Hospital wards need medicine, meals, linen and waste carried at all hours. In infectious wards every trip by a porter is also an exposure. The product is a hospital delivery robot: a driverless, closed cabinet on wheels. It travels among patients and staff, calls lifts and automatic doors by radio, and recharges unattended between jobs. Staff load it by hand, read and touch its screen standing, and must be able to stop it, open it and push it away when it has no power. It works indoors on hard, sometimes wet floors, and is wiped down with disinfectant several times a day.

The maker is a builder of service robots. It has its own assembly hall and electronics bench, and suppliers for sheet metal, machining, castings, plastics, rubber, printing, coating and standard drive parts.

| Need | Target or limit |
|---|---|
| Volume | 200 a year |
| Payload | 100 kg, as 50 kg on each of two levels |
| Goods | hospital trays of 300 × 400 mm, carried in flat |
| Length × width × height | at most 1,150 × 680 × 1,450 mm |
| Turning in a lift | within a circle of 1,200 mm |
| Empty mass | at most 150 kg |
| Speed, loaded, level | at least 1.0 m/s |
| Floors | 5° ramps; sills of 8 mm taken rolling |
| Work on one charge | 8 h, driving half the time |
| People in its path | stops before contact, also on a wet floor |
| Push on the handle | 200 N, all wheels staying down |
| Push on an open door's edge | 200 N |
| Spill in the cabinet | 5 litres held, also on a ramp |

## Design

**What the ward asks of the wheels**

I budget 123 kg for the empty robot. My sum of the pieces comes to about 133 kg, so I size everything on 233 kg loaded. A 5° ramp pulls back with 233 × 9.81 × sin 5° = 199 N, and rolling drag adds about 43 N. On 150 mm wheels that is 242 × 0.075 / 2 = 9.1 N m for each of two driven wheels.

**Turning inside a lift**

Two driven wheels steer by their difference in speed. With the axle at one end, the far end would sweep a circle of well over 1.5 m. I put it near the middle: 487 mm to the front bumper and 524 mm to the rear one. The robot then turns within about 1,060 mm. Castors at all four corners keep the tall cabinet upright.

**Keeping the tyres on the floor**

Two drive wheels and four castors on a rigid base lose drive in the first hollow. Sprung drive wheels are the usual cure. But springs that give the loaded 415 N per tyre still push with 830 N when the robot is empty, and leave the castors only 475 N of its 1,305 N.

I use two rockers instead. Each has its drive wheel 160 mm behind a pivot and a front castor 185 mm ahead, so the tyres take 36 to 38% of the robot's weight, loaded or empty. A swing of 4° each way lets a wheel move 17 mm against the castors, and rubber rings end it. Each rocker is milled from 6061 plate, with the bores for bearings, seal and pivot bushes made in one set-up.

**Drive within half the width**

There are 160 mm from the robot's middle to the gearbox face. A motor of 132 mm in line with 54 mm of planetary stages needs 186 mm. A right-angle gearbox turns the motors lengthwise.

The motor gives 0.64 N m at 3,000 rpm. Through 20:1 at 90% that is 11.5 N m against the 9.1 needed, at 1.18 m/s. Peaks of 25 N m stay under the gearbox's 40. The brake's 1.3 N m becomes 26 N m at the wheel, where parking on the ramp takes 7.5.

Two 6204 bearings carry the wheel, so the gearbox's output sees only torque. The wheel's centre overhangs the outer bearing by 42.5 mm and the bearings stand 27.8 mm apart, so the outer one takes 415 × 70.3 / 27.8 = 1,050 N of its 6.6 kN static rating.

**A base with large holes in it**

The chassis is a laser-cut 5 mm plate of S235. The drive wells leave a neck only 84 mm wide. The rear castors carry 716 N with the trays against their rear stops. I size the neck for about 950 N, as if all the goods lay at the back wall. With the castors trailing, that acts 525 mm behind the neck's front end and bends it with up to 499 N m if nothing above helps. The plate alone would see 1,425 MPa. Two welded ribs, 25 mm high, bring that to 222 MPa against 235, which leaves nothing for sills. What posts and frame take off must be worked out before release, or the ribs thickened.

The rear castors hang under bridges of 6 mm plate. At 1,800 N each, my allowance for sills, these reach about 190 MPa against 235. That is five times the standing load with the trays against their rear stops. It would be under four times with all of them at the back wall, which the stops prevent.

**Seeing legs close to the floor**

A lidar on top misses legs and low obstacles. I set it in a slot 160 to 230 mm above the floor, open to the front and both sides. Side walls can't carry the cabinet across that gap, so ten 20 mm posts do, set back behind the slot. They hold a 4 mm aluminium deck, which is also the slot's roof. The slot's back wall sweeps rearward to leave a 240° view.

From 1.18 m/s a quick stop at 1.5 m/s² takes 0.12 m of response and 0.46 m of braking. On a wet floor I estimate 1.05 m, inside a protective field of 1.25 m. Pressure-sensitive bumpers and a rear stop button back this up.

**A cabinet that can be washed**

The liner is welded 304 sheet, 470 mm wide inside. Its sill stands 59 mm above the floor. Five litres on a 5° ramp gather 43 mm deep at the low end. The doorway is 414 × 541 mm, so a tray goes in flat. One shelf fits at three heights.

Three short angles of the same steel, 20 mm high, keep the trays away from both ends. One is welded to the cabinet floor at the front, one to the battery's lid and one to the rear of the shelf. That leaves 460 mm on the floor and, up to the front lip, 453 mm on the shelf: room for one tray either way round, where the bare floor would take two.

A single door would swing over half a metre into the corridor, so I use two leaves. Each is a formed skin bonded to a steel inner and two aluminium hinge arms. A push of 200 N at the free edge, 265 mm out, gives 53 N m. The two stop pins, 19 mm from the pivot, take 1.4 kN each.

**Covers at 200 sets a year**

Large injection moulds aren't justified at this volume, and hand-laid laminate needs finishing on every piece. I vacuum form 3 mm ABS and rout the edges. Formed sheet can't have bosses on its back, so blocks and bosses are bonded in. The handle liner and the two stalk halves need both faces shaped, and are moulded. Small fittings with curved seats or hooks are sintered in PA12, without tools.

The deck overhangs the rear. Deck and collar are separate, since together they would lock on the forming tool.

**Power, cables and what is bought**

The controls draw 128 W and driving adds 70 W, so the mean is 163 W. A 25.6 V, 60 Ah battery gives 1,536 × 0.9 / 163 = 8.5 h. Motors, gearboxes, castors, battery, drivers, computer, safety units, sensors, latches and display are bought.

The harness rises behind the rear hatch through two 60 mm grommets. It runs in clips under the cabinet deck and over the frame, and reaches the screen through the hollow stalk. Two Bowden cables run between the ribs to the brakes, so a lever behind a flap frees a dead robot.

**Building and opening it**

Welded chassis, rear castors and complete rockers come first. Posts, cabinet deck, tube frame and liner follow, then electronics, battery and lidar. Doors and covers go on next, then the screen, and the hatch last. In service the hatch leans out 8° and lifts its two pegs out of their sockets. The battery lifts out through a sealed lid in the cabinet floor, because the rear posts leave only 166 mm between them and the battery is 172 mm at its narrowest. The price is that the cabinet must be emptied first.

**Check against the brief**

- Volume: met; the only injection moulds for covers are three small ones.
- Payload: met by the sums above for castor bridges and wheel bearings, open for the chassis neck; shelf, liner and rockers are to be tested under load.
- Trays: met, 414 mm clear for 400.
- Size: met, about 1,011 × 596 × 1,298 mm.
- Turning: met, about 1,060 mm.
- Mass: met by estimate, about 133 kg; to be weighed.
- Speed: met, 1.18 m/s.
- Ramp: torque met. Grip is thin: at a coefficient of 0.3 the tyres hold 249 N against 242 needed with the goods' centre over the drive axle. With all of them at the back wall they would hold only about 213 N, and the robot would need a coefficient of 0.34. So the rear stop on each level keeps the trays 119 mm off that wall: a tray's centre then lies over the axle or ahead of it, and the 249 N stand. The lower stop lifts out with the battery's lid. Wet ramps are to be tested; if the tyres grip below 0.3 there, they need a softer compound.
- Sills: only with momentum, since the front castors need about 590 N to climb and wet tyres hold 249; the least speed is to be worked out and tested.
- Working time: 8.5 h by calculation as drawn. Two rear lidars of 4 W add about 9 W through the converter, which leaves 1,536 × 0.9 / 172 = 8.0 h. With no reserve for ramps or ageing, a larger pack is needed; to be tested.
- Stopping for people: to be tested, loaded, in every field. Missed when the robot creeps at 0.05 m/s to back out or dock: the field is then muted, and the bumpers stop it on touch. Missed also beside and behind the cabinet, where the lidar can't see: when the robot turns on the spot, its rear corners are guarded only by their bumper. A safety lidar at each rear corner must watch the rear and the sides, and creeping must select short fields in place of muting. Their views and the fields for docking have to be worked out, and they cost openings in the rear shell.
- Handle: 200 N acts 0.897 m above the pivots, which is 179 N m. I estimate that the braked, empty body resists 195, so the rear castors lift at about 217 N. Not shown for the empty robot: that is 8% to spare, on estimated weights. The body must be weighed and balanced, with ballast at the rear if it falls short; to be tested. A single 50 kg tray against the front sill would have its centre 100 mm ahead of the pivots and take off 49 N m, so the castors would lift from about 163 N. The stop on the cabinet floor therefore stands 100 mm behind the sill: the tray's centre lies over the pivots at most and takes nothing off, at the price of that much floor.
- Door: the pins are strong enough, at 1.4 kN against about 13 kN in single shear; hinge arms, lugs and the bonded leaf are to be tested.
- Spill: met on height; the lid's seal is to be tested.
- Disinfectant: not shown for acrylic, polycarbonate and painted ABS, which can craze; samples must be tried with the wards' agents before release.
- No power: met; cords behind the locked hatch open the doors, and the lever lets the loaded robot roll with about 80 N. Staff need the hatch's key for the cords, but not for the lever.
- Lifts, docking, screen: radio, charging strips and a touch screen 1,195 mm up are drawn; lift calls and docking are to be tested.

I haven't yet put the rear lidars, the short creeping fields or the larger battery pack into the model that follows. I won't release it for building until all three are in and the chassis neck is settled.

design.py (build123d, millimetres) builds the pieces and their assembly, and ends with product, the parts list, where each made piece names the folder of its shop programs. Its other words: bodies: what moves as one, the first standing still; joins: how the copies of a body hold; joints: a tree, each at 0 in the pose drawn; stops: copies that meet at the end of a range; couples: gears, screws, belts and cables; rolls: how it runs on the floor; cables: drawn only; order: each copy with the way it comes from, and how far; show: about six seconds of the product at work; along: threaded on before the wire is fixed; carries: the load of its use; yearly: how many are made in a year; spec: the ratings, loads, sizes and flows of such a product; drives: what moves each axis; tools: tool points with their payload; unit: two parts of one bought reducer or screw. Part 1 of 5:

FILE: design.py
"""Hospital delivery robot: a two-door cabinet on two rear castors and two rockers, each with a drive wheel and a front castor.

x points forward, y to the robot's left, z up; the origin lies on the floor under the drive axle.
"""

import math
from functools import cache

from build123d import *


# ---- Covers: vacuum-formed sheet. A plan is (tip, radius of the bow, half width, corner radius).
WALL = 3
BOND = 0.15  # bond line between a cover and what is glued to it
PAINT_T = 0.1  # filler and paint
SEAM = 1  # gap between two covers
SKIRT = 45  # lower edge of all covers
HALF = 290  # half width over the white sides
DRAFT = 1.2  # sides of the grey shell and of the deck
MOULD_DRAFT, SHUT_DRAFT = 1.5, 4  # moulded walls; those along which core and cavity shut on each other
ROOT_R, BOSS_ROOT_R = WALL / 2, WALL / 4  # inside corners of the mouldings: between two walls, round a boss

REAR_PLAN = (445, 750, 275, 115)
FOOT_PLAN = (514, 570, 273, 155)
FOOT_TOP, FOOT_SLOPE, FOOT_ROUND, FOOT_BLEND = 168, 36, 40, 10
SHELL_LAP = 12  # the grey shell runs this far under the white covers
SHELL_SCREWS = (649, 884)  # heights of the screws that show on each side
TAIL_LENS = [(120, 139, 300), (226, 131, 14), (226, 97, 14), (120, 99, 10), (97, 127, 8)]  # y, z, radius
HATCH_X, HATCH_Z, HATCH_ROUND, HATCH_SINK = -345, (300, 824), 22, 4
FINGER_Z, FINGER = 768, (130, 44, 7)  # finger recess: width, height, depth
FLAP_Z, FLAP = 357, (108, 60)
FLAP_LEDGE, FLAP_DEEP, NAIL = 4, 16, (24, 4, 9)  # its frame; width, height and depth of the notch for a fingernail
LOCK_Z, STOP_Z, START_Z = 803, 862, 279
DOCK_EYE_Z, DOCK_EYE = 235, (32, 16)
DOCK_EYE_FOOT, DOCK_EYE_SCREWS = 3, [(-403, 10), (-403, -10)]
VENT_Y, VENT_Z, VENT_D = (-75, -25, 25, 75), 151, 4
STRIP_Z, STRIP, STRIP_PROUD = (79, 111), (64, 8), 3  # charging strips
HATCH_SONAR = (152, 643)  # y, z
SPEAKER_Y, SPEAKER_Z = 178, 891
GRILLE, GRILLE_D = ((7, 6), (14, 11), (21, 15), (28, 17), (35, 18)), 2.5  # rings of holes: radius, count

RING_Z, RING_R, DISC_R = 290, 201, 184
RING_FLANGE, RING_T, RING_GAP = 12, 6, 0.3
SURROUND_R, CREST_R = 277, 247  # foot and crest of the bevel round the ring
EDGE = (81, 6, 35, 944, 55)  # white edge up the pillar: x at its foot, lean, lower radius, height at x = 0, upper radius
CREST = (193, 7, 55, 996, 88)  # crest of the same bevel
RAKE = 2  # both rise toward the rear
EDGE_TRIM, CREST_TRIM = 2, 4  # the covers end this far inside the bevel
COLLAR_X = -30  # the collar's bevel turns down into the pillar ahead of this
SEAM_Z = 864  # between side panels and deck
SIDE_SONARS = ((283, 689, 90), (287, 274, 0))  # x, z, turn
SILL_SONAR = (200, 25)  # y, height above the slot
SILL_SCREW = (203, 22)  # its head shows in the roof of the slot: y at the front, distance behind it
SILL_BLOCK = (30, 30, 7)  # width, depth behind the front, height
SONAR_PITCH, SONAR_D = 27, 18

LEAN = 5  # the front leans back
NOSE_X, SLOT_Z = 460, (160, 230)  # front at the top of the lidar slot; floor and roof of the slot
FRONT_PLAN = (0, 1400, HALF, 85)
SLOT_END = 211
APRON_PLAN, APRON_TAPER, APRON_ROUND = (471, 1400, 292.5, 95), 1.5, 8
APRON_SEAM_R = 258
HEAD_LENS = [(222, 99, 8), (236, 141, 16), (520, 141), (520, 99)]  # x, z, radius
HEAD_WAIST = [(160, 89), (98, 121, 30)]  # y, z, radius: the lens's lower edge steps up in the middle
COVE_NOSE = (378, 345, 34)  # back wall of the slot: x of its nose, x of its shoulder, half width of the nose
COVE_R, COVE_T, COVE_LIP, COVE_Y, COVE_SWEEP = (SLOT_Z[1] - SLOT_Z[0]) / 2 - BOND, 1, 5, (COVE_NOSE[2] + 0.2, 285.5), 28

DOOR_CUT = 45  # the doorway is routed from this angle, square to the cover at the hinges
DOOR_EDGE, DOOR_TOP, DOOR_FOOT, DOOR_RISE, DOOR_ROUND = 206, 687, 48, 40, 30
DOOR_NOTCH, DOOR_GAP = (82, 9), 2.5

RIM_PLAN, RIM_Z, DECK_ROUND = (513, 650, HALF, 170), 1013, 10
LEDGE_Z = 937  # the band stands on this
DECK_SIDE = [(-560, 1064), (-400, 1062), (-200, 1057), (0, 1051), (130, 1043), (205, 1030), (268, 992), (294, 952), (305, LEDGE_Z), (322, LEDGE_Z), (335, LEDGE_Z), (350, LEDGE_Z), (460, LEDGE_Z)]
DECK_MIDDLE = [(-560, 1065), (-400, 1065), (-200, 1067), (0, 1069), (140, 1070), (225, 1062), (290, 1015), (318, 958), (328, LEDGE_Z), (345, LEDGE_Z), (358, LEDGE_Z), (372, LEDGE_Z), (460, LEDGE_Z)]
NOTCH_HALF, NOTCH_Z, NOTCH_DEEP, NOTCH_ROUND = 147, 1042, 60, 10  # the rim is lowered to a handle bar
WELL_IN, WELL_W, WELL_ARC, WELL_Z = 38, 34, 19, 985  # hand hole: behind the rim, width, angle, height of its mouth
BAND_PLAN, BAND_TAPER, BAND_ROUND = (410, 1400, 271, 60), 1.5, 8
BAND_TOP, BAND_FALL, BAND_CROWN, BAND_LAP, BAND_CHIN = 1026, 3, 7000, 8, (21, 26)
WINDOW_X = (240, 196, 345)  # opening for the band: rear edge in the middle and at the sides, front edge

SCREEN_AT, SCREEN_TILT = (169, 0, 1195), 37
SCREEN, SCREEN_ROUND = (410, 258), 28
GLASS_T, BEZEL_T, SCREEN_RIM, SCREEN_DEEP = 2, 6, 22, 44
DISPLAY = (351, 217, 12)  # outline of a 15.6 inch 16:9 panel
SCREEN_SCREWS, MOUNT_SCREWS = (370, 218), (115, 34, 75, -16)  # corner pitches; upper pitch and height, lower pitch and height
STALK_X, STALK_W, STALK_BEND, STALK_ROUND = (75, 119), 196, 58, 9
STALK_SCREWS = [(-84, 1080), (84, 1080), (0, 1080), (0, 1112), (-84, 1134), (84, 1134)]  # y, z; the first two go on into the front half

STALK_FOOT, STALK_CROWN, STALK_DRAFT = 1070, 1750, 2.5  # its foot follows the crown of the deck
MOUNT, MOUNT_T, MOUNT_FEET = (143, -33, 48), 3, [(y, 1085) for y in (-58, -32, 32, 58)]  # width, lower and upper edge; its screws
STALK_END = SCREEN_DEEP + MOUNT_T + 0.3
STALK_NECK = (140, 40, 8, 6)  # raised hood under the mount: width, length, height, radius of its edges
BAND_EYE_Z, CAMERA, SCANNER, READER_Y = 991, (0, 260, 36), (190, 54, 42), -178  # y, width, height
CAMERA_LENS, SCANNER_X = (102, 12), 399  # y, diameter; face of the scanner
FRONT_EDGE, REAR_EDGE = (376, 42, 72, 16), (-410, 38, 62, 10)  # bumpers: x of their ends, lower and upper edge, depth
BUMPER_LEAD = (-75, 56)  # y, z
LIDAR_X, LIDAR, LIDAR_HOLES = 411, (60, 48, 62), 40  # side and height of its base, height of its head

# ---- Chassis
BASE_Z = (46, 51)  # chassis plate
FLOOR_Z = (SLOT_Z[1], SLOT_Z[1] + 4)  # cabinet deck, which is also the roof of the slot
RIB_Y, RIB_X, RIB_H, RIB_TABS, TAB = 30, (-400, 350), 25, (-330, -100, 100, 290), 30
CASTOR_X, CASTOR_Y = (345, -305), 190
CASTORS = [(x, s * CASTOR_Y) for x in CASTOR_X for s in (1, -1)]
CASTOR_D, CASTOR_W, CASTOR_TREAD, CASTOR_H, CASTOR_TRAIL = 75, 62, 21.5, 96, 26
CASTOR_PLATE, CASTOR_HOLES, CASTOR_WELLS = (60, 2), 46, (162, 146)
BRIDGE = (164, 70, 6)  # over each rear castor: length, width, sheet
BATTERY_X, BATTERY = -130, (172, 300, 172)
BATTERY_SOCKET, GAUGE_SOCKET_Y = (-57, 105, 144), -70  # power socket on the left; charging and CAN sockets on the right
BATTERY_HANDLE, TRAY_FLARE = (24, 100, 36), 15  # both folding handles: x, clear width and depth; the tray's lips lean out
STRAP_W, STRAP_SCREW_Y, PAD_Y = 40, 170, 122
DRIVER_AT, DRIVER = (-160, 203), (76, 84, 34)  # behind the side panels
LIDAR_SCREW_Y = 52
CHARGE_X, CHARGE_HALF, CHARGE_Z, STRIP_SCREWS = (-504, -494), 48, (60, 130), 40
CHARGE_BRACKET, CHARGE_WINDOW = (58, 56, 3), (58, 50)  # half width, length of its gussets, sheet; room round the live screws
CABLE_LUG = (7, 14)  # its barrel: beside the screw, height
CHARGE_SCREWS = [(s * 39, sum(CHARGE_Z) / 2) for s in (1, -1)]  # y, z
BLOCK = (28, 20, 24)  # bonded into a cover: width, height, depth
POST_D, BRACKET_T = 20, 2
PAD_GAP = 7  # between battery and strap
CHAMFER, LEAD_IN = 0.8, 0.5  # on shafts, in bores
EDGE_BREAK = 0.4  # on the cut edges of chassis plate, cabinet deck and slot walls; they are drawn square
BEARING_PLAY, END_PLATE_T = 0.01, 4
CLINCH = {4: (5.4, 7.9), 5: (6.4, 8.7)}  # self-clinching nuts: hole, body
POST_THREAD, AXLE_THREAD, ARM_THREAD, STRIP_THREAD = (20, 25), (17, 21), (11, 14), (8, 10)  # tapped and drilled depths
GROMMETS, GROMMET_D = [(-350, 150), (-350, -150)], 60
RELEASE_HOLE, SMALL_GROMMET_D = (-311, 34), 20  # for both brake cables
FAN_X, FAN, FAN_HOLES = -355, (60, 15, 57), 50  # it draws from the open base; the air leaves by the seam of the hatch
CLIP_D, CLIP_LIFT, LOW_LANE_Y, HIGH_LANE_Y = 24, 16, 222, 140  # the harness runs in clips under the cabinet deck and over the frame
LOW_CLIPS = (-230, 0)

# ---- Drives; lengths along the axle are measured from the robot's middle
WHEEL_D, HUB_D, WHEEL_Y = 150, 126, (218, 263)
AXLE_Z = WHEEL_D / 2
RATIO = 20
CARRIER_Y, CARRIER_HALF = (160, 214), 34  # bearing housing
BEARING, BEARING_Y = (20, 47, 14), (163.2, 191)  # 6204
SEAL = (28, 40, 7)
STUB_D, AXLE_Y, HUB_END = 14, (135, 249), 250
WHEEL_KEY, DRIVE_KEY = (6, 25, 3.5, 233.5), (5, 20, 3, 148)  # DIN 6885 A: width, length, depth in the shaft, place
FLANGE, FLANGE_HOLES, MOTOR_PILOT = 60, 70, 50  # 60 mm servo flange
MOTOR_Y, MOTOR_X, MOTOR = 76, 52, (78, 32, 22)  # motor axis, its flange; lengths of stator, brake and encoder
GEARBOX_SINK, GEARBOX_PILOT, KEY_PLAY = 12, 3, 0.3
ROCKER, ROCK = (160, 145), 4  # x and z of the carrier's pivot; its swing lets the wheel go 17 over or under the castors
ROCKER_PLAY, ROCKER_ROOM, CASTOR_PAD = 1, 10, 16  # between its lugs; round all that swings with it; over the castor
PIVOT_BUSH = (16, 18, 17, 24, 1)  # bore, outside, length, flange, its thickness
PIVOT_LUG, PIVOT_SCREW = (70, 17, 8), (80, 12, 18)  # foot, radius of the eye, plate; shoulder, thread, its length
PIVOT_WASHER, PIVOT_NUT = (24, 2.5, 13), (18, 14.4)
ROCKER_W = PIVOT_SCREW[0] - 2 * (PIVOT_LUG[2] + PIVOT_BUSH[4]) - ROCKER_PLAY  # the nut stops on the shoulder, and can't pinch it
ROCKER_Y = CARRIER_Y[0] + ROCKER_W / 2
BUMP_X, BUMP_D, BUMP_T = (-62, 240), 32, 20  # under the carrier's tail and heel
HEEL_HOLE = (BUMP_X[1], 110)  # x, z: a screw holds the carrier down here while its outline is milled
BRAKE_PIVOT, BRAKE_ARM, BRAKE_SWING = (36, 102), 38, 10  # hand release: over the motor's axis and behind its flange
BOWDEN_D = 4  # wire and sheath are drawn as one

# ---- Frame, cabinet and doors
TUBE, TUBE_WALL, TUBE_ROUND = 25, 2, 3
FRAME_Y = 250.5
FRAME_IN, FRAME_OUT = FRAME_Y - TUBE / 2, FRAME_Y + TUBE / 2
CABINET_Z = (FLOOR_Z[1] + TUBE, 900)
REAR_POST_X, MID_POST_X, FRONT_POST_U = -282.5, -5, -119  # the front upright leans; u is measured from the front
RAIL_X = (REAR_POST_X - TUBE / 2, 352)
LOW_BARS, TOP_BAR_X = (REAR_POST_X + TUBE, 5, 280), RAIL_X[1] - TUBE / 2
SIDE_POST_X, END_POST_Y = -100, 93
PIVOT_POST_X, PIVOT_POST_Y = ROCKER[0] - 25, 126  # each rocker's lugs stand between two posts
POSTS = [(x, s * y) for x, y in ((PIVOT_POST_X, FRAME_Y), (SIDE_POST_X, FRAME_Y), (LOW_BARS[0], END_POST_Y), (LOW_BARS[2], END_POST_Y), (PIVOT_POST_X, PIVOT_POST_Y)) for s in (1, -1)]
PANEL_SCREWS = (520, 400, 800)  # heights: one on the middle upright, two on the front one
DECK_SCREW_Z, PANEL_PEG_X, SLEEVE = 880, 226, (10, 6)
LINER_T, PAN_T = 1, 2.5
CRANK, CRANK_U, WALL_LEG = 30, FRONT_POST_U + 18, 11  # the side walls turn in past the hinges, and back again to meet the door frame square
PACKER_T, PACKER_W, ROOF_GAP = 2, TUBE, 3  # the liner slides in with this room at each side and on top
LINER_HOLE, LINER_WASHER = 11, (25, 1.5, 5.3)  # each M5 screw floats by 3; frame and liner hold 1 each in their welding fixtures
LINER_Y, LINER_TOP = FRAME_IN - PACKER_T, CABINET_Z[1] - ROOF_GAP
MOUTH, MOUTH_ROUND, MOUTH_T = (207, 95, 636), 12, 2  # clear opening: half width, foot and top up the front
TRAP, LID, LID_SCREWS, LID_SEAT = (184, 368), (236, 394, 2), (218, 170), 1  # over the battery: opening, lid, pitches, heads of its nuts
SHELF_LEVELS, SHELF_X, SHELF_T = (470, 570, 670), (-265, 305), 2
TRAY_STOP, GOODS_X = (15, 80, 20), (-150, ROCKER[0] + 150)  # foot, half length, height; a 300 tray's centre stays between drive axle and pivots
SHELF_SCREW_Z, RIVET_NUT = SHELF_LEVELS[1], (7, 8, 11)  # M5: shank, countersunk head, length
CORE_X, CORE = 95, (184, 1141, 5)
BEARER_HALF, BEARER_FEET, DECK_RESTS, REST = 80, (REAR_POST_X, CORE_X - TUBE / 2), (-245, -120), (30, 15)
PIVOT, DOOR_SWING = (-62, 266), 110  # u, y
NECK_R, SPOKE, STOP_R, STOP_D = (31, 41), -147, 19, 6  # the hinge arm bends round the edge of the side panel
ARM_T, ARM_W, ARM_BACK, ARM_SCREWS = 10, (117, 655), -38, (70, 200)
LUG_T, HINGE_BUSH, HINGE_PLAY = 8, (8, 10, 10, 15, 1), 2
HINGE_SCREW = (16, 6, 11)  # shoulder, thread, its length: the welded lugs may stand 2 nearer or 3 further apart
HINGE_SHIM = (16, 1.6, 8.4)  # under each upper lug; a thicker or thinner one is picked to suit
GASKET_W, GASKET_T, SQUEEZED = 12, 8, 5.7
INNER_Y, INNER_FOOT, INNER_T = (SQUEEZED / 2, 224), 80, 1.5
LATCH_PLAY = 0.1  # the gasket pushes the leaf out by this, against the bolt
MOUTH_U = ARM_BACK - INNER_T - SQUEEZED + LATCH_PLAY
BOLT_AT, BOLT_W, BOLT_OUT, BOLT_LIFT, LOCK = (379, 40), 8, 20, 10, (36, 36, 24)
LOCK_FOOT, LOCK_THREAD = 12, 10  # blind threads: the locks are screwed on from behind their bar
SENSOR_PLATE, SENSOR_T, SENSOR_FEET = (220, 956, 1015), 4, (128, 150)  # half width, lower and upper edge; y of its screws
SENSOR_X, SENSOR_LEG, BAND_SHIFT = RAIL_X[1] + SENSOR_T, 10, BAND_LAP + 6  # the band is set down this far ahead, and pushed under the deck
SENSOR_SCREWS = [(s * 70, BAND_EYE_Z) for s in (1, -1)] + [(SCANNER[0], BAND_EYE_Z + s * 15) for s in (1, -1)]  # camera, scanner
SENSOR_THREAD, BAND_BOSS_Y, CAMERA_LEAD_Y, READER_LEAD_Y = 8, 146, -115, READER_Y + 5

# ---- Electronics behind the hatch; a unit is (y, z, width, height, depth)
TRAY_T, TRAY_HALF, TRAY_Z, TRAY_SCREWS = 3, 261, (270, 925), (300, 590, 880)
HANDLE_Z, HANDLE_BOSS, HANDLE_SCREWS = 1048, 11, (-420, 40)
COMPUTER, RELAY, CONTROLLER = (-100, 720, 180, 130, 55), (140, 778, 46, 80, 70), (140, 662, 68, 100, 75)
PRECHARGE, TILT_SENSOR = (-208, 318, 44, 36, 30), (195, 872, 40, 30, 22)
CONVERTER, REGULATOR = (-150, 595, 100, 60, 36), (-150, 505, 100, 60, 36)
RADIO, MAIN_SWITCH, CONTACTOR = (-HIGH_LANE_Y, 850, 90, 40, 26), (-22, FLAP_Z, 64, 64, 60), (-208, 400, 44, 54, 58)
MAIN_FUSE, CONTROL_FUSE = (150, 420, 30, 60, 32), (-45, 465, 30, 60, 32)
RELEASE = (RELEASE_HOLE[1], 333, 24, 36, 44)  # brake release, beside the main switch behind the flap
RELEASE_PIVOT, RELEASE_LEVER, RELEASE_SWING = (12, 12), (80, 16, 10), 20  # over its middle and off the tray; length, width, height
RELEASE_ARM, RELEASE_PITCH = BRAKE_ARM * BRAKE_SWING / RELEASE_SWING, 9
BOARD_AT, BOARD, BOARD_HOLES, STANDOFF = (90, 540), (160, 100, 1.6), (150, 90), 10
PEG_D, CAM_GRIP = 8, 16.2
PEG_TIP = [(2, 15), (PEG_D / 2 + 0.25, 10), (PEG_D / 2 + 0.25, 0), (6, 0)]  # of a side panel: r, z; it squeezes its grommet by an eighth
HATCH_SILL, HATCH_TILT, HATCH_LIFT = HATCH_Z[0] - SEAM, 8, 24  # the hatch leans out about its sill until its pegs hold it, and then lifts off
HATCH_PEG_Y, HATCH_PEG = 222, (16, 10, 28, 18)  # at both lower corners: root, tip, length, distance behind the hatch's face
PEG_FOOT, HATCH_SOCKET, SOCKET_PLAY = (60, 70, 14), (60, 44, 34), 0.4  # both bonded: width, height, depth behind the hatch's face
HATCH_STOP_Y, HATCH_STOP, STOP_NOSE = 232, (44, 32, 14), (14, 24)  # at both upper corners: width, height, depth; diameter and length of its nose
PLUG_PITCH, PLUG_LIFT, PLUG_OUT = 18, 14, 6  # sockets on the sides of the units
PLUG_ROWS = {  # keyed plugs along the lower and the upper edge of the board
    -40: ("supply", "drives", "left ring", "head light", "tail light", "right ring", "left sonars", "right sonars"),
    40: ("relay", "left lock", "right lock", "computer", "rear sonars", "dock eye", "start"),
}
BOARD_PLUGS = {name: (x, y) for y, row in PLUG_ROWS.items() for name, x in zip(row, (-62, -46, -30, -14, 14, 30, 46, 62))}

# ---- Frames of reference
FRONT = Pos(NOSE_X, 0, SLOT_Z[1]) * Rot(0, -LEAN, 0)  # z runs up the leaning front
FACE = Pos(SCREEN_AT) * Rot(0, 90 - SCREEN_TILT, 0) * Rot(0, 0, 90)  # z leaves the screen's glass, y runs up it
COVE = Pos(COVE_NOSE[1], COVE_Y[0]) * Rot(0, 0, 90 + COVE_SWEEP) * Pos(0, COVE_T - COVE_R, 0)  # x is the axis of the slot's left wall
UP, DOWN = (Align.CENTER, Align.CENTER, Align.MIN), (Align.CENTER, Align.CENTER, Align.MAX)
SIDES = (1, -1)  # left, right


def sin(degrees):
    return math.sin(math.radians(degrees))


def cos(degrees):
    return math.cos(math.radians(degrees))


def tan(degrees):
    return math.tan(math.radians(degrees))


def outline(points):
    """A sketch through corners (x, y) or (x, y, radius)."""
    if sum(a[0] * b[1] - a[1] * b[0] for a, b in zip(points, points[1:] + points[:1])) < 0:
        points = points[::-1]
    with BuildSketch() as sketch:
        Polygon(*[p[:2] for p in points], align=None)
        for x, y, radius in (p for p in points if len(p) == 3):
            fillet(sketch.vertices().sort_by_distance((x, y))[0], radius)
    return sketch.sketch


def both_sides(points, axis=1):
    """Half an outline, closed by its mirror image in that coordinate."""
    return points + [tuple(-v if i == axis else v for i, v in enumerate(p)) for p in reversed(points)]


def grown(sketch, by):
    with BuildSketch() as wider:
        add(sketch)
        if by:
            offset(amount=by, kind=Kind.INTERSECTION)
    return wider.sketch


def prism(sketch, plane, start, end):
    """A sketch on a plane, drawn out along the plane's normal."""
    with BuildPart() as solid:
        with BuildSketch(plane.offset(start)):
            add(sketch)
        extrude(amount=end - start, dir=plane.z_dir)
    return solid.part


def across(sketch):
    """A side view (x, z), drawn through the whole width."""
    return prism(sketch, Plane.XZ, -HALF - 50, HALF + 50)


def span(x, y, z, mode=Mode.ADD):
    """A box between two values of each coordinate."""
    with Locations((min(x), min(y), min(z))):
        Box(*(abs(b - a) for a, b in (x, y, z)), align=Align.MIN, mode=mode)


def corner_centre(plan, taper=0):
    tip, bow, half, radius = plan
    side = (half - (tip - bow) * tan(taper)) * cos(taper) - radius
    ahead = math.sqrt((bow - radius) ** 2 - side**2)
    return Vector(tip - bow + ahead * cos(taper) + side * sin(taper), side * cos(taper) - ahead * sin(taper))


def bowed(plan, inset, back, taper=0, turn=0):
    """A plan with a bowed end toward +x, round corners and sides that open by taper; it is cut square at x = back."""
    tip, bow, _, radius = plan
    centre = corner_centre(plan, taper)
    a = centre + (centre - Vector(tip - bow, 0)).normalized() * (radius - inset)
    b = centre + Vector(sin(taper), cos(taper)) * (radius - inset)
    c = Vector(back, b.Y + (b.X - back) * tan(taper))
    with BuildSketch() as sketch:
        with BuildLine():
            ThreePointArc((a.X, -a.Y), (tip - inset, 0), a)
            RadiusArc(a, b, inset - radius)
            Polyline(b, c, (c.X, -c.Y), (b.X, -b.Y))
            RadiusArc((b.X, -b.Y), (a.X, -a.Y), inset - radius)
        make_face()
    return sketch.sketch.rotate(Axis.Z, turn)


def on_bow(plan, y, z, taper=0):
    """The place on a plan's outer face at y: z points outward, y up."""
    tip, bow, _, radius = plan
    centre = corner_centre(plan, taper)
    if abs(y) <= centre.Y * bow / (bow - radius):
        centre, radius = Vector(tip - bow, 0), bow
    angle = math.degrees(math.asin((abs(y) - centre.Y) / radius))
    return Pos(centre.X + radius * cos(angle), y, z) * Rot(0, 0, math.copysign(angle, y) + 90) * Rot(90, 0, 0)


def on_rear(y, z, plan=REAR_PLAN):
    return Rot(0, 0, 180) * on_bow(plan, -y, z, DRAFT)


def on_hatch(y, z):
    return Pos(HATCH_SINK, 0, 0) * on_rear(y, z)


def on_side(side, x, z, y=HALF):
    """A place on the left or right side: z points outward, y up."""
    return Pos(x, side * y, z) * Rot(0, 0, 90 + side * 90) * Rot(90, 0, 0)


def on_sensor_plate(y, z):
    """A place on its front face: z points forward, y up."""
    return Pos(SENSOR_X, y, z) * Plane.YZ.location


def ahead_of(u, z):
    """x at height z of the leaning plane that lies u ahead of the front."""
    return NOSE_X + u / cos(LEAN) - (z - SLOT_Z[1]) * tan(LEAN)


def on_sill(side, behind=0):
    """On the cabinet deck, so far behind the front at a sill screw: x points outward, z up."""
    face = FRONT * on_bow(FRONT_PLAN, side * SILL_SCREW[0], 0)
    x, out = face.position.X - (FLOOR_Z[1] - face.position.Z) * tan(LEAN), Plane(face).z_dir
    return Plane((x, face.position.Y, FLOOR_Z[1]), x_dir=(out.X, out.Y, 0)).location * Pos(-behind, 0, 0)


def sonar_places(side):
    return [on_side(side, x, z) * Rot(0, 0, turn) for x, z, turn in SIDE_SONARS] + [FRONT * on_bow(FRONT_PLAN, side * SILL_SONAR[0], SILL_SONAR[1])]


# ---- The skin: each body is the outside of a cover at inset 0, and its forming tool at inset WALL
@cache
def rear_skin(inset):
    shoulder = FOOT_TOP - inset * tan(45 - FOOT_SLOPE / 2)
    with BuildPart() as skin:
        with BuildSketch(Plane.XY.offset(-120)):
            add(bowed(FOOT_PLAN, inset, 100, DRAFT, 180))
        extrude(amount=shoulder + 120)
        extrude(skin.faces().sort_by(Axis.Z)[-1], amount=70, taper=90 - FOOT_SLOPE)
        fillet(skin.edges().filter_by_position(Axis.Z, shoulder - 0.1, shoulder + 0.1).sort_by(Axis.X)[:-1], FOOT_ROUND - inset)
        add(prism(bowed(REAR_PLAN, inset, -160, DRAFT, 180), Plane.XY, -130, 1150))
        fillet(skin.edges(Select.NEW).filter_by_position(Axis.Z, 0, HATCH_Z[0]), FOOT_BLEND + inset)
    return skin.part


@cache
def hatch_skin(inset):
    low, high = HATCH_Z[0] - inset / 4, HATCH_Z[1] + inset / 4
    wide, tall, deep = FINGER
    with BuildPart() as skin:
        for z, sink in ((low - 90, 0), (low + 3, 0), (low + 11, HATCH_SINK), (high - 11, HATCH_SINK), (high - 3, 0), (high + 90, 0)):
            with BuildSketch(Plane(origin=(sink, 0, z))):
                add(bowed(REAR_PLAN, inset, 250, DRAFT, 180))
        loft(ruled=True)
        recess = Plane(on_hatch(0, FINGER_Z))
        with BuildSketch(recess.offset(0.5 - inset)):
            RectangleRounded(wide + inset / 2, tall + inset / 2, 10)
        with BuildSketch(recess.offset(-deep - inset)):
            with Locations((0, 8)):
                RectangleRounded(wide - 30 + inset / 2, 8 + inset / 2, 3)
        loft(ruled=True, mode=Mode.SUBTRACT)
    return skin.part


@cache
def front_skin(inset):
    return prism(bowed(FRONT_PLAN, inset, -900), Plane(FRONT), -330, 860)


def pillar_x(line, z):
    return line[0] - (z - RING_Z - SURROUND_R) * tan(line[1])


def raked(line):
    """The plane in which an edge of the bevel runs round the rear."""
    return Plane(Pos(0, 0, line[3]) * Rot(0, RAKE, 0))


@cache
def bevel_line(line, radius):
    """Side view of the bevel's edge or crest, closed round all that lies behind it."""
    foot, lean, low, height, high = line
    ring, out, up = Vector(0, RING_Z), Vector(cos(lean), sin(lean)), Vector(sin(RAKE), cos(RAKE))
    along, reach = Vector(-out.Y, out.X), Vector(foot, SURROUND_R).dot(out)
    if line == EDGE:  # runs level from the top of the surround
        a = ring + Vector((reach - low - (radius + low) * out.Y) / out.X, radius + low)
        leaves = a - Vector(0, low)
    else:  # dips into the scoop of the pillar, on a flatter arc
        centre = ring + Vector(0, radius - SURROUND_R)
        ahead = reach - low + (ring - centre).dot(out)
        a = centre + out * ahead + along * math.sqrt((SURROUND_R + low) ** 2 - ahead**2)
        leaves = centre + (a - centre).normalized() * SURROUND_R
    b = ring + out * (reach - high)
    b += along * ((height * up.Y - high - b.dot(up)) / along.dot(up))
    top, bottom = (0, RING_Z + radius), (0, RING_Z - radius)
    with BuildLine() as edge:
        ThreePointArc(bottom, (-radius, RING_Z), top)
        if line == EDGE:
            Line(top, leaves)
        else:
            RadiusArc(top, leaves, SURROUND_R)
        RadiusArc(leaves, a + out * low, -low)
        Line(a + out * low, b + out * high)
        RadiusArc(b + out * high, b + up * high, -high)
        Polyline(b + up * high, (-700, height + 700 * tan(RAKE)), (-700, -200), (SURROUND_R - radius, -200), bottom)
    return edge.wire()


def grey_field(line, radius):
    with BuildSketch() as field:
        make_face(bevel_line(line, radius).edges())
    return field.sketch


def bevel(inset, lean_in=0, shift=0):
    """What the bevel takes off the left side, between the grey shell's plane and the white face."""
    low = Pos(0, REAR_PLAN[2] + WALL + 0.3 - inset, 0) * Rot(0, 0, DRAFT) * Rot(90, 0, 0)
    high = Pos(0, HALF - inset, SEAM_Z) * Rot(90 + lean_in, 0, 0) * Pos(0, -SEAM_Z, 0)
    return Solid.make_loft([low * bevel_line(EDGE, SURROUND_R - shift), high * bevel_line(CREST, CREST_R - shift)], ruled=True)


@cache
def side_skin(inset):
    with BuildPart() as skin:
        add(front_skin(inset))
        add(bevel(inset, shift=inset / 3), mode=Mode.SUBTRACT)
    return skin.part


def deck_section(poles, y, inset):
    """Lengthwise section through the deck's top."""
    points = [Vector(p) for p in poles]
    normals = [Vector((b - a).Y, -(b - a).X).normalized() for a, b in zip(points, points[1:])]
    points = [p + (m + n) * (inset / (1 + m.dot(n))) for p, m, n in zip(points, normals[:1] + normals, normals + normals[-1:])]
    spans = len(points) - 3
    with BuildSketch(Plane.XZ.offset(-y)) as section:
        with BuildLine():
            BSpline(points, [0] * 3 + list(range(spans + 1)) + [spans] * 3, 3)
            Polyline(points[-1], (poles[-1][0], 700), (poles[0][0], 700), points[0])
        make_face()
    return section.sketch


def deck_half(z):
    return HALF - (z - SEAM_Z) * tan(DRAFT)


@cache
def deck_skin(inset):
    base = SEAM_Z - 40
    with BuildPart() as skin:
        for z in (base, 1100):
            with BuildSketch(Plane.XY.offset(z)):
                add(bowed((ahead_of(0, z), FRONT_PLAN[1], deck_half(z), FRONT_PLAN[3]), inset, 0))
                add(bowed((RIM_PLAN[0] - (z - RIM_Z) * tan(DRAFT), RIM_PLAN[1], deck_half(z), RIM_PLAN[3]), inset, 0, turn=180))
        loft(ruled=True)
        loft([deck_section(DECK_SIDE, -HALF - 10, inset), deck_section(DECK_MIDDLE, 0, inset), deck_section(DECK_SIDE, HALF + 10, inset)], mode=Mode.INTERSECT)
        fillet(skin.faces().sort_by_distance((0, 0, 1200))[0].edges(), DECK_ROUND - inset)
    return skin.part


@cache
def collar_flare(inset):
    """The flare under the deck's rim, from the grey shell out to the crease; the wall lies flatter at the rear than at the sides."""
    tip, bow, half, radius = REAR_PLAN
    lap, crest = WALL + 0.3 - inset, deck_half(CREST[3]) - inset
    with BuildPart() as flare:
        with BuildSketch(raked(EDGE)):
            add(bowed((tip + 1.6 * lap, bow, half + lap, radius + 1.5 * lap), 0, -COLLAR_X, DRAFT, 180))
        for rise, wider in ((0, 0), (200, 36)):
            with BuildSketch(raked(CREST).offset(rise)):
                add(bowed((RIM_PLAN[0] + CREST_TRIM + wider - 1.6 * inset, RIM_PLAN[1], crest + wider, RIM_PLAN[3] - 1.5 * inset), 0, -COLLAR_X, turn=180))
        loft(ruled=True)
    return flare.part


@cache
def collar_skin(inset):
    joint = Plane.YZ.offset(COLLAR_X - 5)
    with BuildPart() as pillars:
        add(prism(outline(both_sides([(deck_half(z) - inset, z) for z in (SEAM_Z - 20, 1030)], 0)), joint, 0, 230))
        add(bevel(inset, DRAFT), mode=Mode.SUBTRACT)
        mirror(bevel(inset, DRAFT), Plane.XZ, mode=Mode.SUBTRACT)
    with BuildPart() as skin:
        add(collar_flare(inset))
        split(bisect_by=joint, keep=Keep.BOTTOM)
        add(pillars.part)
    return skin.part


@cache
def band_skin(inset):
    tip, chin, knee = BAND_PLAN[0], BAND_CHIN[0] / BAND_CHIN[1], LEDGE_Z + BAND_CHIN[1] + inset / 3
    with BuildPart() as skin:
        for z, back in ((knee - 110, 110 * chin), (knee, 0), (1100, 0)):
            with BuildSketch(Plane(origin=(-back, 0, z))):
                add(bowed(BAND_PLAN, inset, 120 + back, BAND_TAPER))
        loft(ruled=True)
        with Locations(Pos(tip, 0, BAND_TOP) * Rot(0, BAND_FALL, 0) * Pos(0, 0, -BAND_CROWN)):
            Cylinder(BAND_CROWN - inset, 900, rotation=(0, 90, 0), mode=Mode.INTERSECT)
        fillet(skin.faces().sort_by(Axis.Z)[-1].edges().sort_by(Axis.X)[1:], BAND_ROUND - inset)
    return skin.part


@cache
def apron_skin(inset):
    with BuildPart() as skin:
        add(prism(bowed(APRON_PLAN, inset, -150, APRON_TAPER), Plane.XY, -400, SLOT_Z[0] - inset))
        fillet(skin.edges().group_by(Axis.Z)[-1].sort_by(Axis.X)[1:], APRON_ROUND - inset)
    return skin.part


@cache
def screen_skin(inset):
    wide, high = SCREEN
    with BuildPart() as skin:
        with BuildSketch(Plane.XY.offset(12)):
            RectangleRounded(wide + 4 - 2 * inset, high + 4 - 2 * inset, SCREEN_ROUND + 2 - inset)
        extrude(amount=inset - SCREEN_RIM - 12, taper=6)
        fillet(skin.edges().group_by(Axis.Z)[0], 8 - inset)
        with BuildSketch(Plane.XY.offset(inset - SCREEN_RIM)):  # the back swells toward the stalk
            RectangleRounded(wide - 22, high - 22, 75)
        with BuildSketch(Plane.XY.offset(inset - SCREEN_DEEP)):
            RectangleRounded(STALK_W + 14, 106, 24)
        loft(ruled=True)
    return skin.part


def wall_of(skin):
    """The formed sheet, before it is trimmed."""
    with BuildPart() as sheet:
        add(skin(0))
        add(skin(WALL), mode=Mode.SUBTRACT)
    return sheet.part


@cache
def doorway(gap):
    """The left half of the door opening; with no gap, the left leaf with its finger notch."""
    edge, top, foot = DOOR_EDGE + gap, DOOR_TOP + gap, DOOR_FOOT - gap
    with BuildSketch() as leaf:
        with BuildLine():
            ThreePointArc((-edge, foot + DOOR_RISE), (0, foot), (edge, foot + DOOR_RISE))
            Polyline((edge, foot + DOOR_RISE), (edge, top), (-edge, top), (-edge, foot + DOOR_RISE))
        make_face()
        fillet(leaf.vertices(), DOOR_ROUND + gap)
        if not gap:
            wide, deep = DOOR_NOTCH
            add(outline(both_sides([(wide, top - deep, 8), (wide + 2 * deep, top + deep)], 0)), mode=Mode.SUBTRACT)
    with BuildPart() as way:
        add(prism(leaf.sketch, Plane(FRONT * Rot(0, 0, 90 + DOOR_CUT) * Rot(90, 0, 0)), -30, 200))
        split(bisect_by=Plane.XZ, keep=Keep.BOTTOM)
    return way.part


def slot_outline():
    middle, radius = sum(SLOT_Z) / 2, (SLOT_Z[1] - SLOT_Z[0]) / 2
    with BuildSketch() as slot:
        with Locations((SLOT_END + 200, middle)):
            SlotOverall(400, 2 * radius)
    return slot.sketch


def apron_field(gap):
    """Side view of the apron: below the slot and ahead of the ring's surround."""
    with BuildSketch() as field:
        add(outline([(0, SKIRT - 10 * gap), (600, SKIRT - 10 * gap), (600, SLOT_Z[0] + 12), (0, SLOT_Z[0] + 12)]))
        with Locations((0, RING_Z)):
            Circle(APRON_SEAM_R - gap, mode=Mode.SUBTRACT)
    return field.sketch


def handle_notch(grow, opening=0):
    with BuildSketch(Plane.XY.offset(NOTCH_Z - grow)) as notch:
        add(outline(both_sides([(-600, NOTCH_HALF + grow), (-300, NOTCH_HALF + grow)])))
        with Locations((RIM_PLAN[1] - RIM_PLAN[0], 0)):
            Circle(RIM_PLAN[1] - NOTCH_DEEP - grow, mode=Mode.SUBTRACT)
        fillet(notch.vertices().group_by(Axis.X)[-1], 20 + grow)
    with BuildPart() as cut:
        extrude(notch.sketch, amount=60, dir=(0, 0, 1))
        if opening:
            draft(cut.faces().sort_by(Axis.Z)[1:-1], Plane.XY.offset(NOTCH_Z + NOTCH_ROUND), -opening)
        fillet(cut.edges().group_by(Axis.Z)[0].sort_by(Axis.X)[1:], NOTCH_ROUND + grow)
    return cut.part


def hand_slot(grow):
    with BuildSketch() as slot:
        with BuildLine(mode=Mode.PRIVATE):
            middle = CenterArc((RIM_PLAN[1] - RIM_PLAN[0], 0), RIM_PLAN[1] - WELL_IN, 180 - WELL_ARC / 2, WELL_ARC)
        SlotArc(middle, WELL_W + 2 * grow)
    return slot.sketch


def hand_hole():
    bar = Pos(WELL_IN - RIM_PLAN[0], 0, NOTCH_Z)
    return prism(hand_slot(0), Plane(bar * Rot(0, RAKE, 0) * bar.inverse()), 930, 1100)


def hand_well(grow, top):
    """It opens upward from the hand hole in the collar."""
    with BuildPart() as well:
        for z in (WELL_Z - 40, top):
            with BuildSketch(Plane(origin=((WELL_Z - NOTCH_Z) * tan(RAKE), 0, z))):
                add(hand_slot(grow + (z - WELL_Z) * tan(MOULD_DRAFT)))
        loft(ruled=True)
    return well.part


# ---- Covers
def make_rear_shell():
    low, high = HATCH_Z[0] - SEAM, HATCH_Z[1] + SEAM
    lap_z, top = RING_Z + SURROUND_R - SHELL_LAP, EDGE[3] + SHELL_LAP
    with BuildSketch() as side:
        add(outline([(-600, SKIRT), (0, SKIRT), (0, lap_z - 2), (pillar_x(EDGE, lap_z) + SHELL_LAP, lap_z - 2, 20), (pillar_x(EDGE, top) + SHELL_LAP, top - 2, 30), (-600, top + 600 * tan(RAKE))]))
        with Locations((0, RING_Z)):
            Circle(SURROUND_R - SHELL_LAP - 2, mode=Mode.SUBTRACT)
        add(outline([(-700, low), (HATCH_X + SEAM, low, HATCH_ROUND + SEAM), (HATCH_X + SEAM, high, HATCH_ROUND + SEAM), (-700, high)]), mode=Mode.SUBTRACT)
    with BuildPart() as shell:
        add(wall_of(rear_skin))
        add(across(side.sketch), mode=Mode.INTERSECT)
        with BuildSketch(Plane.YZ.offset(-400)):
            add(grown(outline(both_sides(TAIL_LENS, 0)), BOND))
            with Locations(*[(0, z) for z in STRIP_Z]):
                SlotOverall(STRIP[0] + SEAM, STRIP[1] + SEAM)
            with Locations((0, DOCK_EYE_Z)):
                RectangleRounded(DOCK_EYE[0] + 2 * SEAM, DOCK_EYE[1] + 2 * SEAM, 5 + SEAM)
            with Locations(*[(y, VENT_Z) for y in VENT_Y]):
                Circle(VENT_D / 2)
            with Locations(BUMPER_LEAD):
                Circle(3)
            with Locations((0, STOP_Z)):
                Circle(22.5 / 2)  # 22 mm control unit, IEC 60947-5-1
            with Locations((0, START_Z)):
                Circle(16.25 / 2)
        extrude(amount=-150, mode=Mode.SUBTRACT)
        with BuildSketch(*[Plane(on_rear(s * SPEAKER_Y, SPEAKER_Z)).offset(2) for s in SIDES]):
            Circle(GRILLE_D / 2)
            for radius, count in GRILLE:
                with PolarLocations(radius, count, 90):
                    Circle(GRILLE_D / 2)
        extrude(amount=-15, mode=Mode.SUBTRACT)
        with Locations(*[on_side(s, MID_POST_X, z) for s in SIDES for z in SHELL_SCREWS]):
            Cylinder(5.5 / 2, 60, mode=Mode.SUBTRACT)
    return shell.part


def make_tail_lens():
    eased = TAIL_LENS[:3] + [(y * (1 + WALL / FOOT_PLAN[1]), *rest) for y, *rest in TAIL_LENS[3:]]  # the inner edges draw together as it bends
    with BuildPart() as lens:
        window = prism(outline(both_sides(eased, 0)), Plane.YZ, -550, -400)
        for face in rear_skin(0).shell().intersect(window).faces():
            thicken(face, amount=-WALL)
    return lens.part


def make_hatch():
    low, high = HATCH_Z
    with BuildPart() as hatch:
        add(wall_of(hatch_skin))
        add(across(outline([(-700, low), (HATCH_X, low, HATCH_ROUND), (HATCH_X, high, HATCH_ROUND), (-700, high)])), mode=Mode.INTERSECT)
        with BuildSketch(Plane(on_hatch(0, FLAP_Z))):
            RectangleRounded(FLAP[0] + SEAM, FLAP[1] + SEAM, 5)
            with Locations((0, LOCK_Z - FLAP_Z)):
                Circle(16.25 / 2)
        extrude(amount=12, both=True, mode=Mode.SUBTRACT)
        with Locations(*[on_hatch(s * HATCH_SONAR[0], HATCH_SONAR[1]) for s in SIDES]):
            Cylinder((SONAR_D + 0.25) / 2, 20, mode=Mode.SUBTRACT)
    return hatch.part


@cache
def make_left_panel():
    with BuildSketch() as side:
        add(outline([(-300, SKIRT), (550, SKIRT), (550, SEAM_Z - SEAM), (-300, SEAM_Z - SEAM)]))
        for cut in (grown(grey_field(EDGE, SURROUND_R), EDGE_TRIM), slot_outline(), apron_field(SEAM)):
            add(cut, mode=Mode.SUBTRACT)
        with Locations((0, RING_Z)):
            Circle(RING_R + RING_GAP, mode=Mode.SUBTRACT)
    with BuildPart() as panel:
        add(wall_of(side_skin))
        add(prism(side.sketch, Plane.XZ, -HALF - 10, -SEAM / 2), mode=Mode.INTERSECT)
        add(doorway(DOOR_GAP), mode=Mode.SUBTRACT)
        with Locations(*sonar_places(1)):
            with GridLocations(SONAR_PITCH, 0, 2, 1):
                Cylinder((SONAR_D + 0.25) / 2, 20, mode=Mode.SUBTRACT)
    return panel.part


def mirrored(piece):
    with BuildPart() as other:
        mirror(piece, Plane.XZ)
    return other.part


def make_right_panel():
    return mirrored(make_left_panel())


def make_light_ring():
    with BuildPart() as ring:  # z = 0 is the white face; the flange is bonded behind panel and disc
        with BuildSketch(Plane.XY.offset(-RING_T)):
            Circle(RING_R + RING_FLANGE)
            Circle(DISC_R - RING_FLANGE, mode=Mode.SUBTRACT)
        extrude(amount=RING_T - WALL - BOND)
        with BuildSketch():
            Circle(RING_R)
            Circle(DISC_R + RING_GAP, mode=Mode.SUBTRACT)
        extrude(amount=-RING_T)
    return ring.part


def make_disc():
    with BuildPart() as disc:
        Cylinder(DISC_R, WALL, align=DOWN)
    return disc.part


@cache
def make_left_door():
    with BuildPart() as door:
        add(wall_of(front_skin))
        add(doorway(0), mode=Mode.INTERSECT)
        split(bisect_by=Plane.XZ.offset(-DOOR_GAP * 0.6), keep=Keep.BOTTOM)
    return door.part


def make_right_door():
    return mirrored(make_left_door())


def head_window(gap):
    with BuildPart() as window:
        add(across(grown(outline(HEAD_LENS), gap)))
        add(prism(grown(outline(both_sides(HEAD_WAIST, 0)), -gap), Plane.YZ, LIDAR_X, 550), mode=Mode.SUBTRACT)
    return window.part


def make_apron():
    _, shoulder, nose = COVE_NOSE
    lidar = LIDAR[0] / 2 + SEAM
    with BuildPart() as apron:
        add(wall_of(apron_skin))
        add(across(apron_field(0)), mode=Mode.INTERSECT)
        add(head_window(BOND), mode=Mode.SUBTRACT)
        behind_wall = [(LIDAR_X + lidar, lidar, 5), (shoulder - 12, lidar), (SLOT_END + 4, HALF - 8), (100, HALF - 8)]
        add(prism(outline(both_sides(behind_wall)), Plane.XY, SLOT_Z[0] - 10, SLOT_Z[1]), mode=Mode.SUBTRACT)
        with Locations((APRON_PLAN[0], *BUMPER_LEAD)):
            Cylinder(3, 30, rotation=(0, 90, 0), mode=Mode.SUBTRACT)
    return apron.part


def make_head_lens():
    with BuildPart() as lens:
        add(wall_of(apron_skin))
        add(head_window(0), mode=Mode.INTERSECT)
    return lens.part


def make_slot_wall():
    """Half of the hollow back wall of the lidar slot; it is swept back, so that the lidar sees 240 degrees."""
    with BuildSketch() as section:
        with Locations((-COVE_R, 0)):
            SlotCenterToCenter(2 * COVE_R, 2 * COVE_R)
            SlotCenterToCenter(2 * COVE_R, 2 * (COVE_R - COVE_T), mode=Mode.SUBTRACT)
        split(bisect_by=Plane.YZ.offset(-COVE_LIP))
    with BuildPart() as wall:
        add(prism(section.sketch, Plane.YZ, -50, 350))
        for y, keep in zip(COVE_Y, (Keep.BOTTOM, Keep.TOP)):
            split(bisect_by=Plane(COVE.inverse() * Plane.XZ.offset(-y).location), keep=keep)
    return wall.part


def make_slot_nose():
    tip, shoulder, half = COVE_NOSE
    return prism(folded(both_sides([(shoulder - 4, -half), (tip, -half)]), COVE_T, 3), Plane.XY, -COVE_R, COVE_R)


def band_window(front):
    middle, sides, _ = WINDOW_X
    rear_half, front_half = (BAND_PLAN[2] - x * tan(BAND_TAPER) + 0.5 for x in (sides, front))
    with BuildSketch() as window:
        with BuildLine():
            ThreePointArc((sides, -rear_half), (middle, 0), (sides, rear_half))
            Polyline((sides, rear_half), (front, front_half), (front, -front_half), (sides, -rear_half))
        make_face()
    return window.sketch


def make_deck():
    with BuildSketch() as openings:
        add(band_window(WINDOW_X[2]))
        legs = SENSOR_FEET[1] + SENSOR_LEG + 5  # way for the sensor plate
        add(outline(both_sides([(WINDOW_X[2] - 10, legs), (SENSOR_X + BAND_SHIFT + 2, legs)])))
        fillet(openings.vertices(), 4)
        with Locations((sum(STALK_X) / 2, 0)):
            RectangleRounded(STALK_X[1] - STALK_X[0] - 2 * WALL, STALK_W - 3 * WALL, STALK_ROUND - WALL)
    with BuildPart() as deck:
        add(wall_of(deck_skin))
        split(bisect_by=Plane.XY.offset(SEAM_Z))
        add(across(grown(grey_field(CREST, CREST_R), BOND - CREST_TRIM)), mode=Mode.SUBTRACT)
        add(doorway(DOOR_GAP), mode=Mode.SUBTRACT)
        mirror(doorway(DOOR_GAP), Plane.XZ, mode=Mode.SUBTRACT)
        add(handle_notch(0), mode=Mode.SUBTRACT)
        add(prism(openings.sketch, Plane.XY, LEDGE_Z - 10, 1100), mode=Mode.SUBTRACT)
    return deck.part


def make_collar():
    with BuildSketch() as strip:
        add(grown(grey_field(CREST, CREST_R), -CREST_TRIM))
        add(grown(grey_field(EDGE, SURROUND_R), EDGE_TRIM), mode=Mode.SUBTRACT)
        add(outline([(-600, SEAM_Z), (300, SEAM_Z), (300, 1100), (-600, 1100)]), mode=Mode.INTERSECT)
    with BuildPart() as collar:
        add(collar_skin(0))
        add(across(strip.sketch), mode=Mode.INTERSECT)
        add(collar_skin(WALL), mode=Mode.SUBTRACT)
        add(hand_hole(), mode=Mode.SUBTRACT)
    return collar.part


def handle_ledge():
    """Reaches forward under the deck, and carries both bosses"""
    (x, y), z = HANDLE_SCREWS, HANDLE_Z + HANDLE_BOSS
    span((WELL_IN - RIM_PLAN[0], x + 12), (-y - 20, y + 20), (z, z + 10))

def make_handle():
    """Lines the notch and the hand hole, and takes a push on the bar into the frame."""
    x, y = HANDLE_SCREWS
    with BuildPart() as hollow:
        add(handle_notch(0, SHUT_DRAFT))
        add(hand_well(0, NOTCH_Z + NOTCH_ROUND))
        fillet(hollow.edges(Select.NEW), ROOT_R + WALL)
    with BuildPart() as well:
        add(hand_well(WALL, NOTCH_Z + 1))
        add(collar_flare(WALL + BOND), mode=Mode.INTERSECT)
        split(bisect_by=Plane.XY.offset(WELL_Z - 15))  # a land in place of a feather edge
    with BuildPart() as handle:
        add(handle_notch(WALL, SHUT_DRAFT))
        handle_ledge()
        fillet(handle.edges(Select.NEW).group_by(Axis.Z)[0], ROOT_R)
        add(deck_skin(WALL + BOND), mode=Mode.INTERSECT)
        add(well.part)
        fillet(handle.edges(Select.NEW), ROOT_R)
        add(hollow.part, mode=Mode.SUBTRACT)
        with Locations(*[(x, s * y, HANDLE_Z) for s in SIDES]):
            Cone(5.5, 5.8, HANDLE_BOSS, align=UP)
            fillet(handle.edges(Select.LAST).group_by(Axis.Z)[-1], BOSS_ROOT_R)
            Cone(3, 2.9, HANDLE_BOSS, align=UP, mode=Mode.SUBTRACT)  # M5 heat-set inserts
    return handle.part


def make_sensor_band():
    with BuildPart() as band:
        add(wall_of(band_skin))
        add(prism(band_window(500), Plane(origin=(-BAND_LAP, 0, 0)), LEDGE_Z + BOND, 1100), mode=Mode.INTERSECT)
        split(bisect_by=Plane.YZ.offset(WINDOW_X[1] - 2))
        for y, wide, high in (CAMERA, SCANNER):
            with BuildSketch(Plane.YZ.offset(360)):
                with Locations((y, BAND_EYE_Z)):
                    RectangleRounded(wide + SEAM, high + SEAM, 6 + SEAM / 2)
            extrude(amount=60, mode=Mode.SUBTRACT)
    return band.part


def make_screen_back():
    upper, upper_y, lower, lower_y = MOUNT_SCREWS
    with BuildPart() as back:
        add(wall_of(screen_skin))
        split(bisect_by=Plane.XY.offset(-GLASS_T - BEZEL_T - 0.3), keep=Keep.BOTTOM)
        with BuildSketch():
            with GridLocations(*SCREEN_SCREWS, 2, 2):
                Circle(4 / 2)
            with Locations(*[(s * pitch / 2, y) for s in SIDES for pitch, y in ((upper, upper_y), (lower, lower_y))]):
                Circle(4.5 / 2)
            with Locations((0, lower_y)):
                Circle(20 / 2)  # cable way
        extrude(amount=-60, mode=Mode.SUBTRACT)
    return back.part


def make_bezel():
    with BuildPart() as bezel:
        with BuildSketch(Plane.XY.offset(-GLASS_T)):
            RectangleRounded(*SCREEN, SCREEN_ROUND)
            RectangleRounded(DISPLAY[0] + 2, DISPLAY[1] + 2, 2, mode=Mode.SUBTRACT)
        extrude(amount=-BEZEL_T)
    return bezel.part


def stalk_line(foot, end):
    """The stalk rises, bends forward and meets the screen's back square; end is measured behind the glass."""
    x, tip = sum(STALK_X) / 2, (FACE * Pos(0, MOUNT_SCREWS[3], -end)).position
    return [(x, foot), (x, tip.Z - (tip.X - x) * tan(SCREEN_TILT), STALK_BEND - x + STALK_X[0]), (tip.X, tip.Z)]


def stalk_neck(inset, end):
    """Rises out of the stalk's back on a ramp, toward the screen."""
    wide, long, high, radius = STALK_NECK
    back, start = (STALK_X[1] - STALK_X[0]) / 2, -STALK_END - long
    section = outline(both_sides([((wide + back) / 2, 0), ((wide - high) / 2, back + high)], 0))
    with BuildPart() as neck:
        add(prism(grown(section, -inset), Plane.XY, start, -end))
        split(bisect_by=Plane((0, back - high, start), z_dir=(0, long / 2, -2 * high)).offset(-inset), keep=Keep.BOTTOM)
        fillet(neck.edges().filter_by_position(Axis.Z, start + 1, -end - 1).sort_by(Axis.Y)[2:], radius - inset)
    return FACE * Pos(0, MOUNT_SCREWS[3], 0) * neck.part


def stalk_body(way, inset, foot, end):
    """The front (way 1) or back (way -1) half."""
    line, deep, half = stalk_line(foot, end), (STALK_X[1] - STALK_X[0]) / 2 - inset, STALK_W / 2 - inset
    with BuildPart() as body:
        with BuildLine(Plane.XZ):
            FilletPolyline(*[p[:2] for p in line], radius=line[1][2])
        with BuildSketch(Plane(origin=(line[0][0], 0, foot))):
            add(outline(both_sides([(0, half), (way * deep, half - deep * tan(STALK_DRAFT), STALK_ROUND - inset)])))
        sweep()
        if way < 0:
            add(stalk_neck(inset, end))
            fillet(body.edges(Select.NEW).sort_by(SortBy.LENGTH)[-1], ROOT_R + inset)
    return body.part


def stalk_shell(way):
    with BuildPart() as shell:
        add(stalk_body(way, 0, STALK_FOOT - 10, STALK_END))
        add(stalk_body(way, WALL, STALK_FOOT - 20, 0), mode=Mode.SUBTRACT)
        with Locations(Pos(sum(STALK_X) / 2, 0, STALK_FOOT) * Rot(0, -way * MOULD_DRAFT, 0) * Pos(0, 0, -STALK_CROWN)):
            Cylinder(STALK_CROWN, 100, rotation=(0, 90, 0), mode=Mode.SUBTRACT)
    return shell.part


def make_stalk_back():
    seats = [Pos(CORE_X, y, z) * Rot(0, -90, 0) for y, z in STALK_SCREWS]
    with BuildPart() as back:
        with Locations(*seats):  # bosses that lie on the steel core
            Cone(6, 6.6, 24, align=UP)
        add(stalk_body(-1, 1, STALK_FOOT - 10, 0), mode=Mode.INTERSECT)
        add(stalk_shell(-1))
        fillet(back.edges(Select.NEW), BOSS_ROOT_R)
        with Locations(*seats):
            Cylinder(4.5 / 2, WALL, align=UP, mode=Mode.SUBTRACT)
            with Locations((0, 0, WALL)):
                Cone(4, 4.6, 24, align=UP, mode=Mode.SUBTRACT)
    return back.part


def make_stalk_front():
    high = STALK_X[1] - WALL - CORE_X - CORE[2]
    with BuildPart() as front:
        add(stalk_shell(1))
        with Locations(*[Pos(CORE_X + CORE[2], y, z) * Rot(0, 90, 0) for y, z in STALK_SCREWS[:2]]):
            Cone(4.5, 4.9, high + 1, align=UP)
            fillet(front.edges(Select.NEW), BOSS_ROOT_R)
            Cylinder(5 / 2, 6, align=UP, mode=Mode.SUBTRACT)  # M4 heat-set inserts
            with Locations((0, 0, 6)):
                Cone(5 / 2, 2.3, high - 6, align=UP, mode=Mode.SUBTRACT)
    return front.part


def make_screen_mount():
    """The plate behind the screen; its two legs reach down the stalk to the core."""
    (wide, low, high), (upper, upper_y, lower, lower_y) = MOUNT, MOUNT_SCREWS
    x, back = CORE_X + CORE[2] + MOUNT_T, Plane(FACE).offset(-SCREEN_DEEP)
    knee, top = (back.from_local_coords((0, y)) for y in (low, high))
    path = [(x, STALK_FOOT + 3), (x, knee.Z - (knee.X - x) * tan(SCREEN_TILT)), (knee.X, knee.Z), (top.X, top.Z)]
    with BuildPart() as mount:
        add(prism(folded(path, MOUNT_T, MOUNT_T), Plane.XZ, -wide / 2, wide / 2))
        fillet(mount.edges().filter_by(Axis(top, back.z_dir)).sort_by(Axis.Z)[-2:], 8)
        with BuildSketch(back):
            holes([(s * upper / 2, upper_y) for s in SIDES], 4.5, Mode.ADD)
            holes([(s * lower / 2, lower_y) for s in SIDES], CLINCH[4][0], Mode.ADD)
        extrude(amount=-MOUNT_T, mode=Mode.SUBTRACT)
        with BuildSketch(back):  # cable way
            SlotCenterPoint((0, lower_y - 50), (0, lower_y), 30)
        extrude(amount=-120, mode=Mode.SUBTRACT)
        with BuildSketch(Plane.YZ.offset(x)):
            holes(MOUNT_FEET, 5.5, Mode.ADD)
        extrude(amount=-MOUNT_T, mode=Mode.SUBTRACT)
    return mount.part


# ---- Fittings of the covers
def nail_notch():
    wide, high, deep = NAIL
    span((-wide / 2, wide / 2), (-(FLAP[1] + SEAM) / 2, high - FLAP[1] / 2), (-deep, 1), Mode.SUBTRACT)


def make_flap():
    """Snaps into the hatch over the main switch and the brake release; the hooks have ramps both ways, so that it pulls off."""
    wide, high = FLAP
    x, z = wide / 2 - FLAP_LEDGE - 0.2, -FLAP_DEEP
    hook = [(x - 1.5, -WALL), (x, -WALL), (x, z - 0.1), (x + 0.8, z - 0.9), (x, z - 4), (x - 1.5, z - 4)]
    with BuildPart() as flap:
        add(on_hatch(0, FLAP_Z).inverse() * wall_of(hatch_skin))
        add(prism(outline(both_sides([(wide / 2, -high / 2, 4.5), (wide / 2, high / 2, 4.5)], 0)), Plane.XY, -10, 1), mode=Mode.INTERSECT)
        nail_notch()
        for s in SIDES:
            add(prism(outline([(s * a, b) for a, b in hook]), Plane.XZ, -8, 8))
    return flap.part


def make_flap_frame():
    with BuildPart() as frame:
        with BuildSketch():
            RectangleRounded(FLAP[0] + 12, FLAP[1] + 12, 8)
            RectangleRounded(FLAP[0] - 2 * FLAP_LEDGE, FLAP[1] - 2 * FLAP_LEDGE, 3, mode=Mode.SUBTRACT)
        extrude(amount=-FLAP_DEEP)
        nail_notch()
        add(on_hatch(0, FLAP_Z).inverse() * hatch_skin(WALL + BOND), mode=Mode.INTERSECT)
    return frame.part


def make_hatch_peg():
    """Bonded into a lower corner of the hatch. Its pin points down into a socket of the shell, so the foot can't be pulled out until the top has swung clear."""
    (wide, high, t), (root, tip, long, behind) = PEG_FOOT, HATCH_PEG
    half = root / 2 + 4
    with BuildPart() as peg:  # y = 0 is its shoulder
        with BuildSketch():
            RectangleRounded(wide, high, 6, align=(Align.CENTER, Align.MIN))
        extrude(amount=-t)
        add(prism(outline([(0, -t), (0, -behind - half), (root, -behind - half, 10), (high - 6, -t)]), Plane.YZ, -half, half))
        add(on_rear(HATCH_PEG_Y, HATCH_SILL).inverse() * rear_skin(WALL + BOND), mode=Mode.INTERSECT)
        with Locations(Pos(0, 0, -behind) * Rot(90, 0, 0)):
            add(turned([(0, 0), (root / 2, 0), (root / 2, root / 4), (tip / 2, long, 1.5), (0, long)]))
    return peg.part


def make_hatch_socket():
    """Bonded into the shell, flush with the sill."""
    (wide, high, deep), (root, _, _, behind) = HATCH_SOCKET, HATCH_PEG
    with BuildPart() as socket:
        with BuildSketch(Plane.XZ):
            add(outline(both_sides([(wide / 2, HATCH_SINK), (wide / 2, -PEG_FOOT[2], 4), (root * 0.8, -deep, 8)], 0)))
            holes([(0, -behind)], root + SOCKET_PLAY)
        extrude(amount=high / 2, both=True)
        chamfer([e for e in socket.edges() if e.is_closed], 2 * LEAD_IN)
        add(on_hatch(HATCH_PEG_Y, HATCH_SILL).inverse() * rear_skin(WALL + BOND), mode=Mode.INTERSECT)
    return socket.part


def make_hatch_stop():
    """Bonded into the shell over the opening; the lock holds the hatch against its nose."""
    (wide, high, deep), (d, long), place = HATCH_STOP, STOP_NOSE, on_rear(HATCH_STOP_Y, HATCH_Z[1] + SEAM)
    hatch = HATCH_SINK * Plane(place).z_dir.X - WALL - 0.05
    with BuildPart() as stop:
        with BuildSketch():
            RectangleRounded(wide, high, 6, align=(Align.CENTER, Align.MIN))
        extrude(amount=-deep)
        add(place.inverse() * rear_skin(WALL + BOND), mode=Mode.INTERSECT)
        with Locations(Pos(0, -long, hatch - d / 2) * Rot(-90, 0, 0)):
            Cylinder(d / 2, long + high, align=UP)
    return stop.part


def make_panel_peg():
    """Bonded into a side panel; its pin sits in a grommet of the lower rail."""
    foot = FRAME_OUT + 2 + BOND + WALL - HALF
    return turned([(0, PEG_TIP[0][1]), *PEG_TIP, (PEG_TIP[-1][0], foot), (0, foot)])
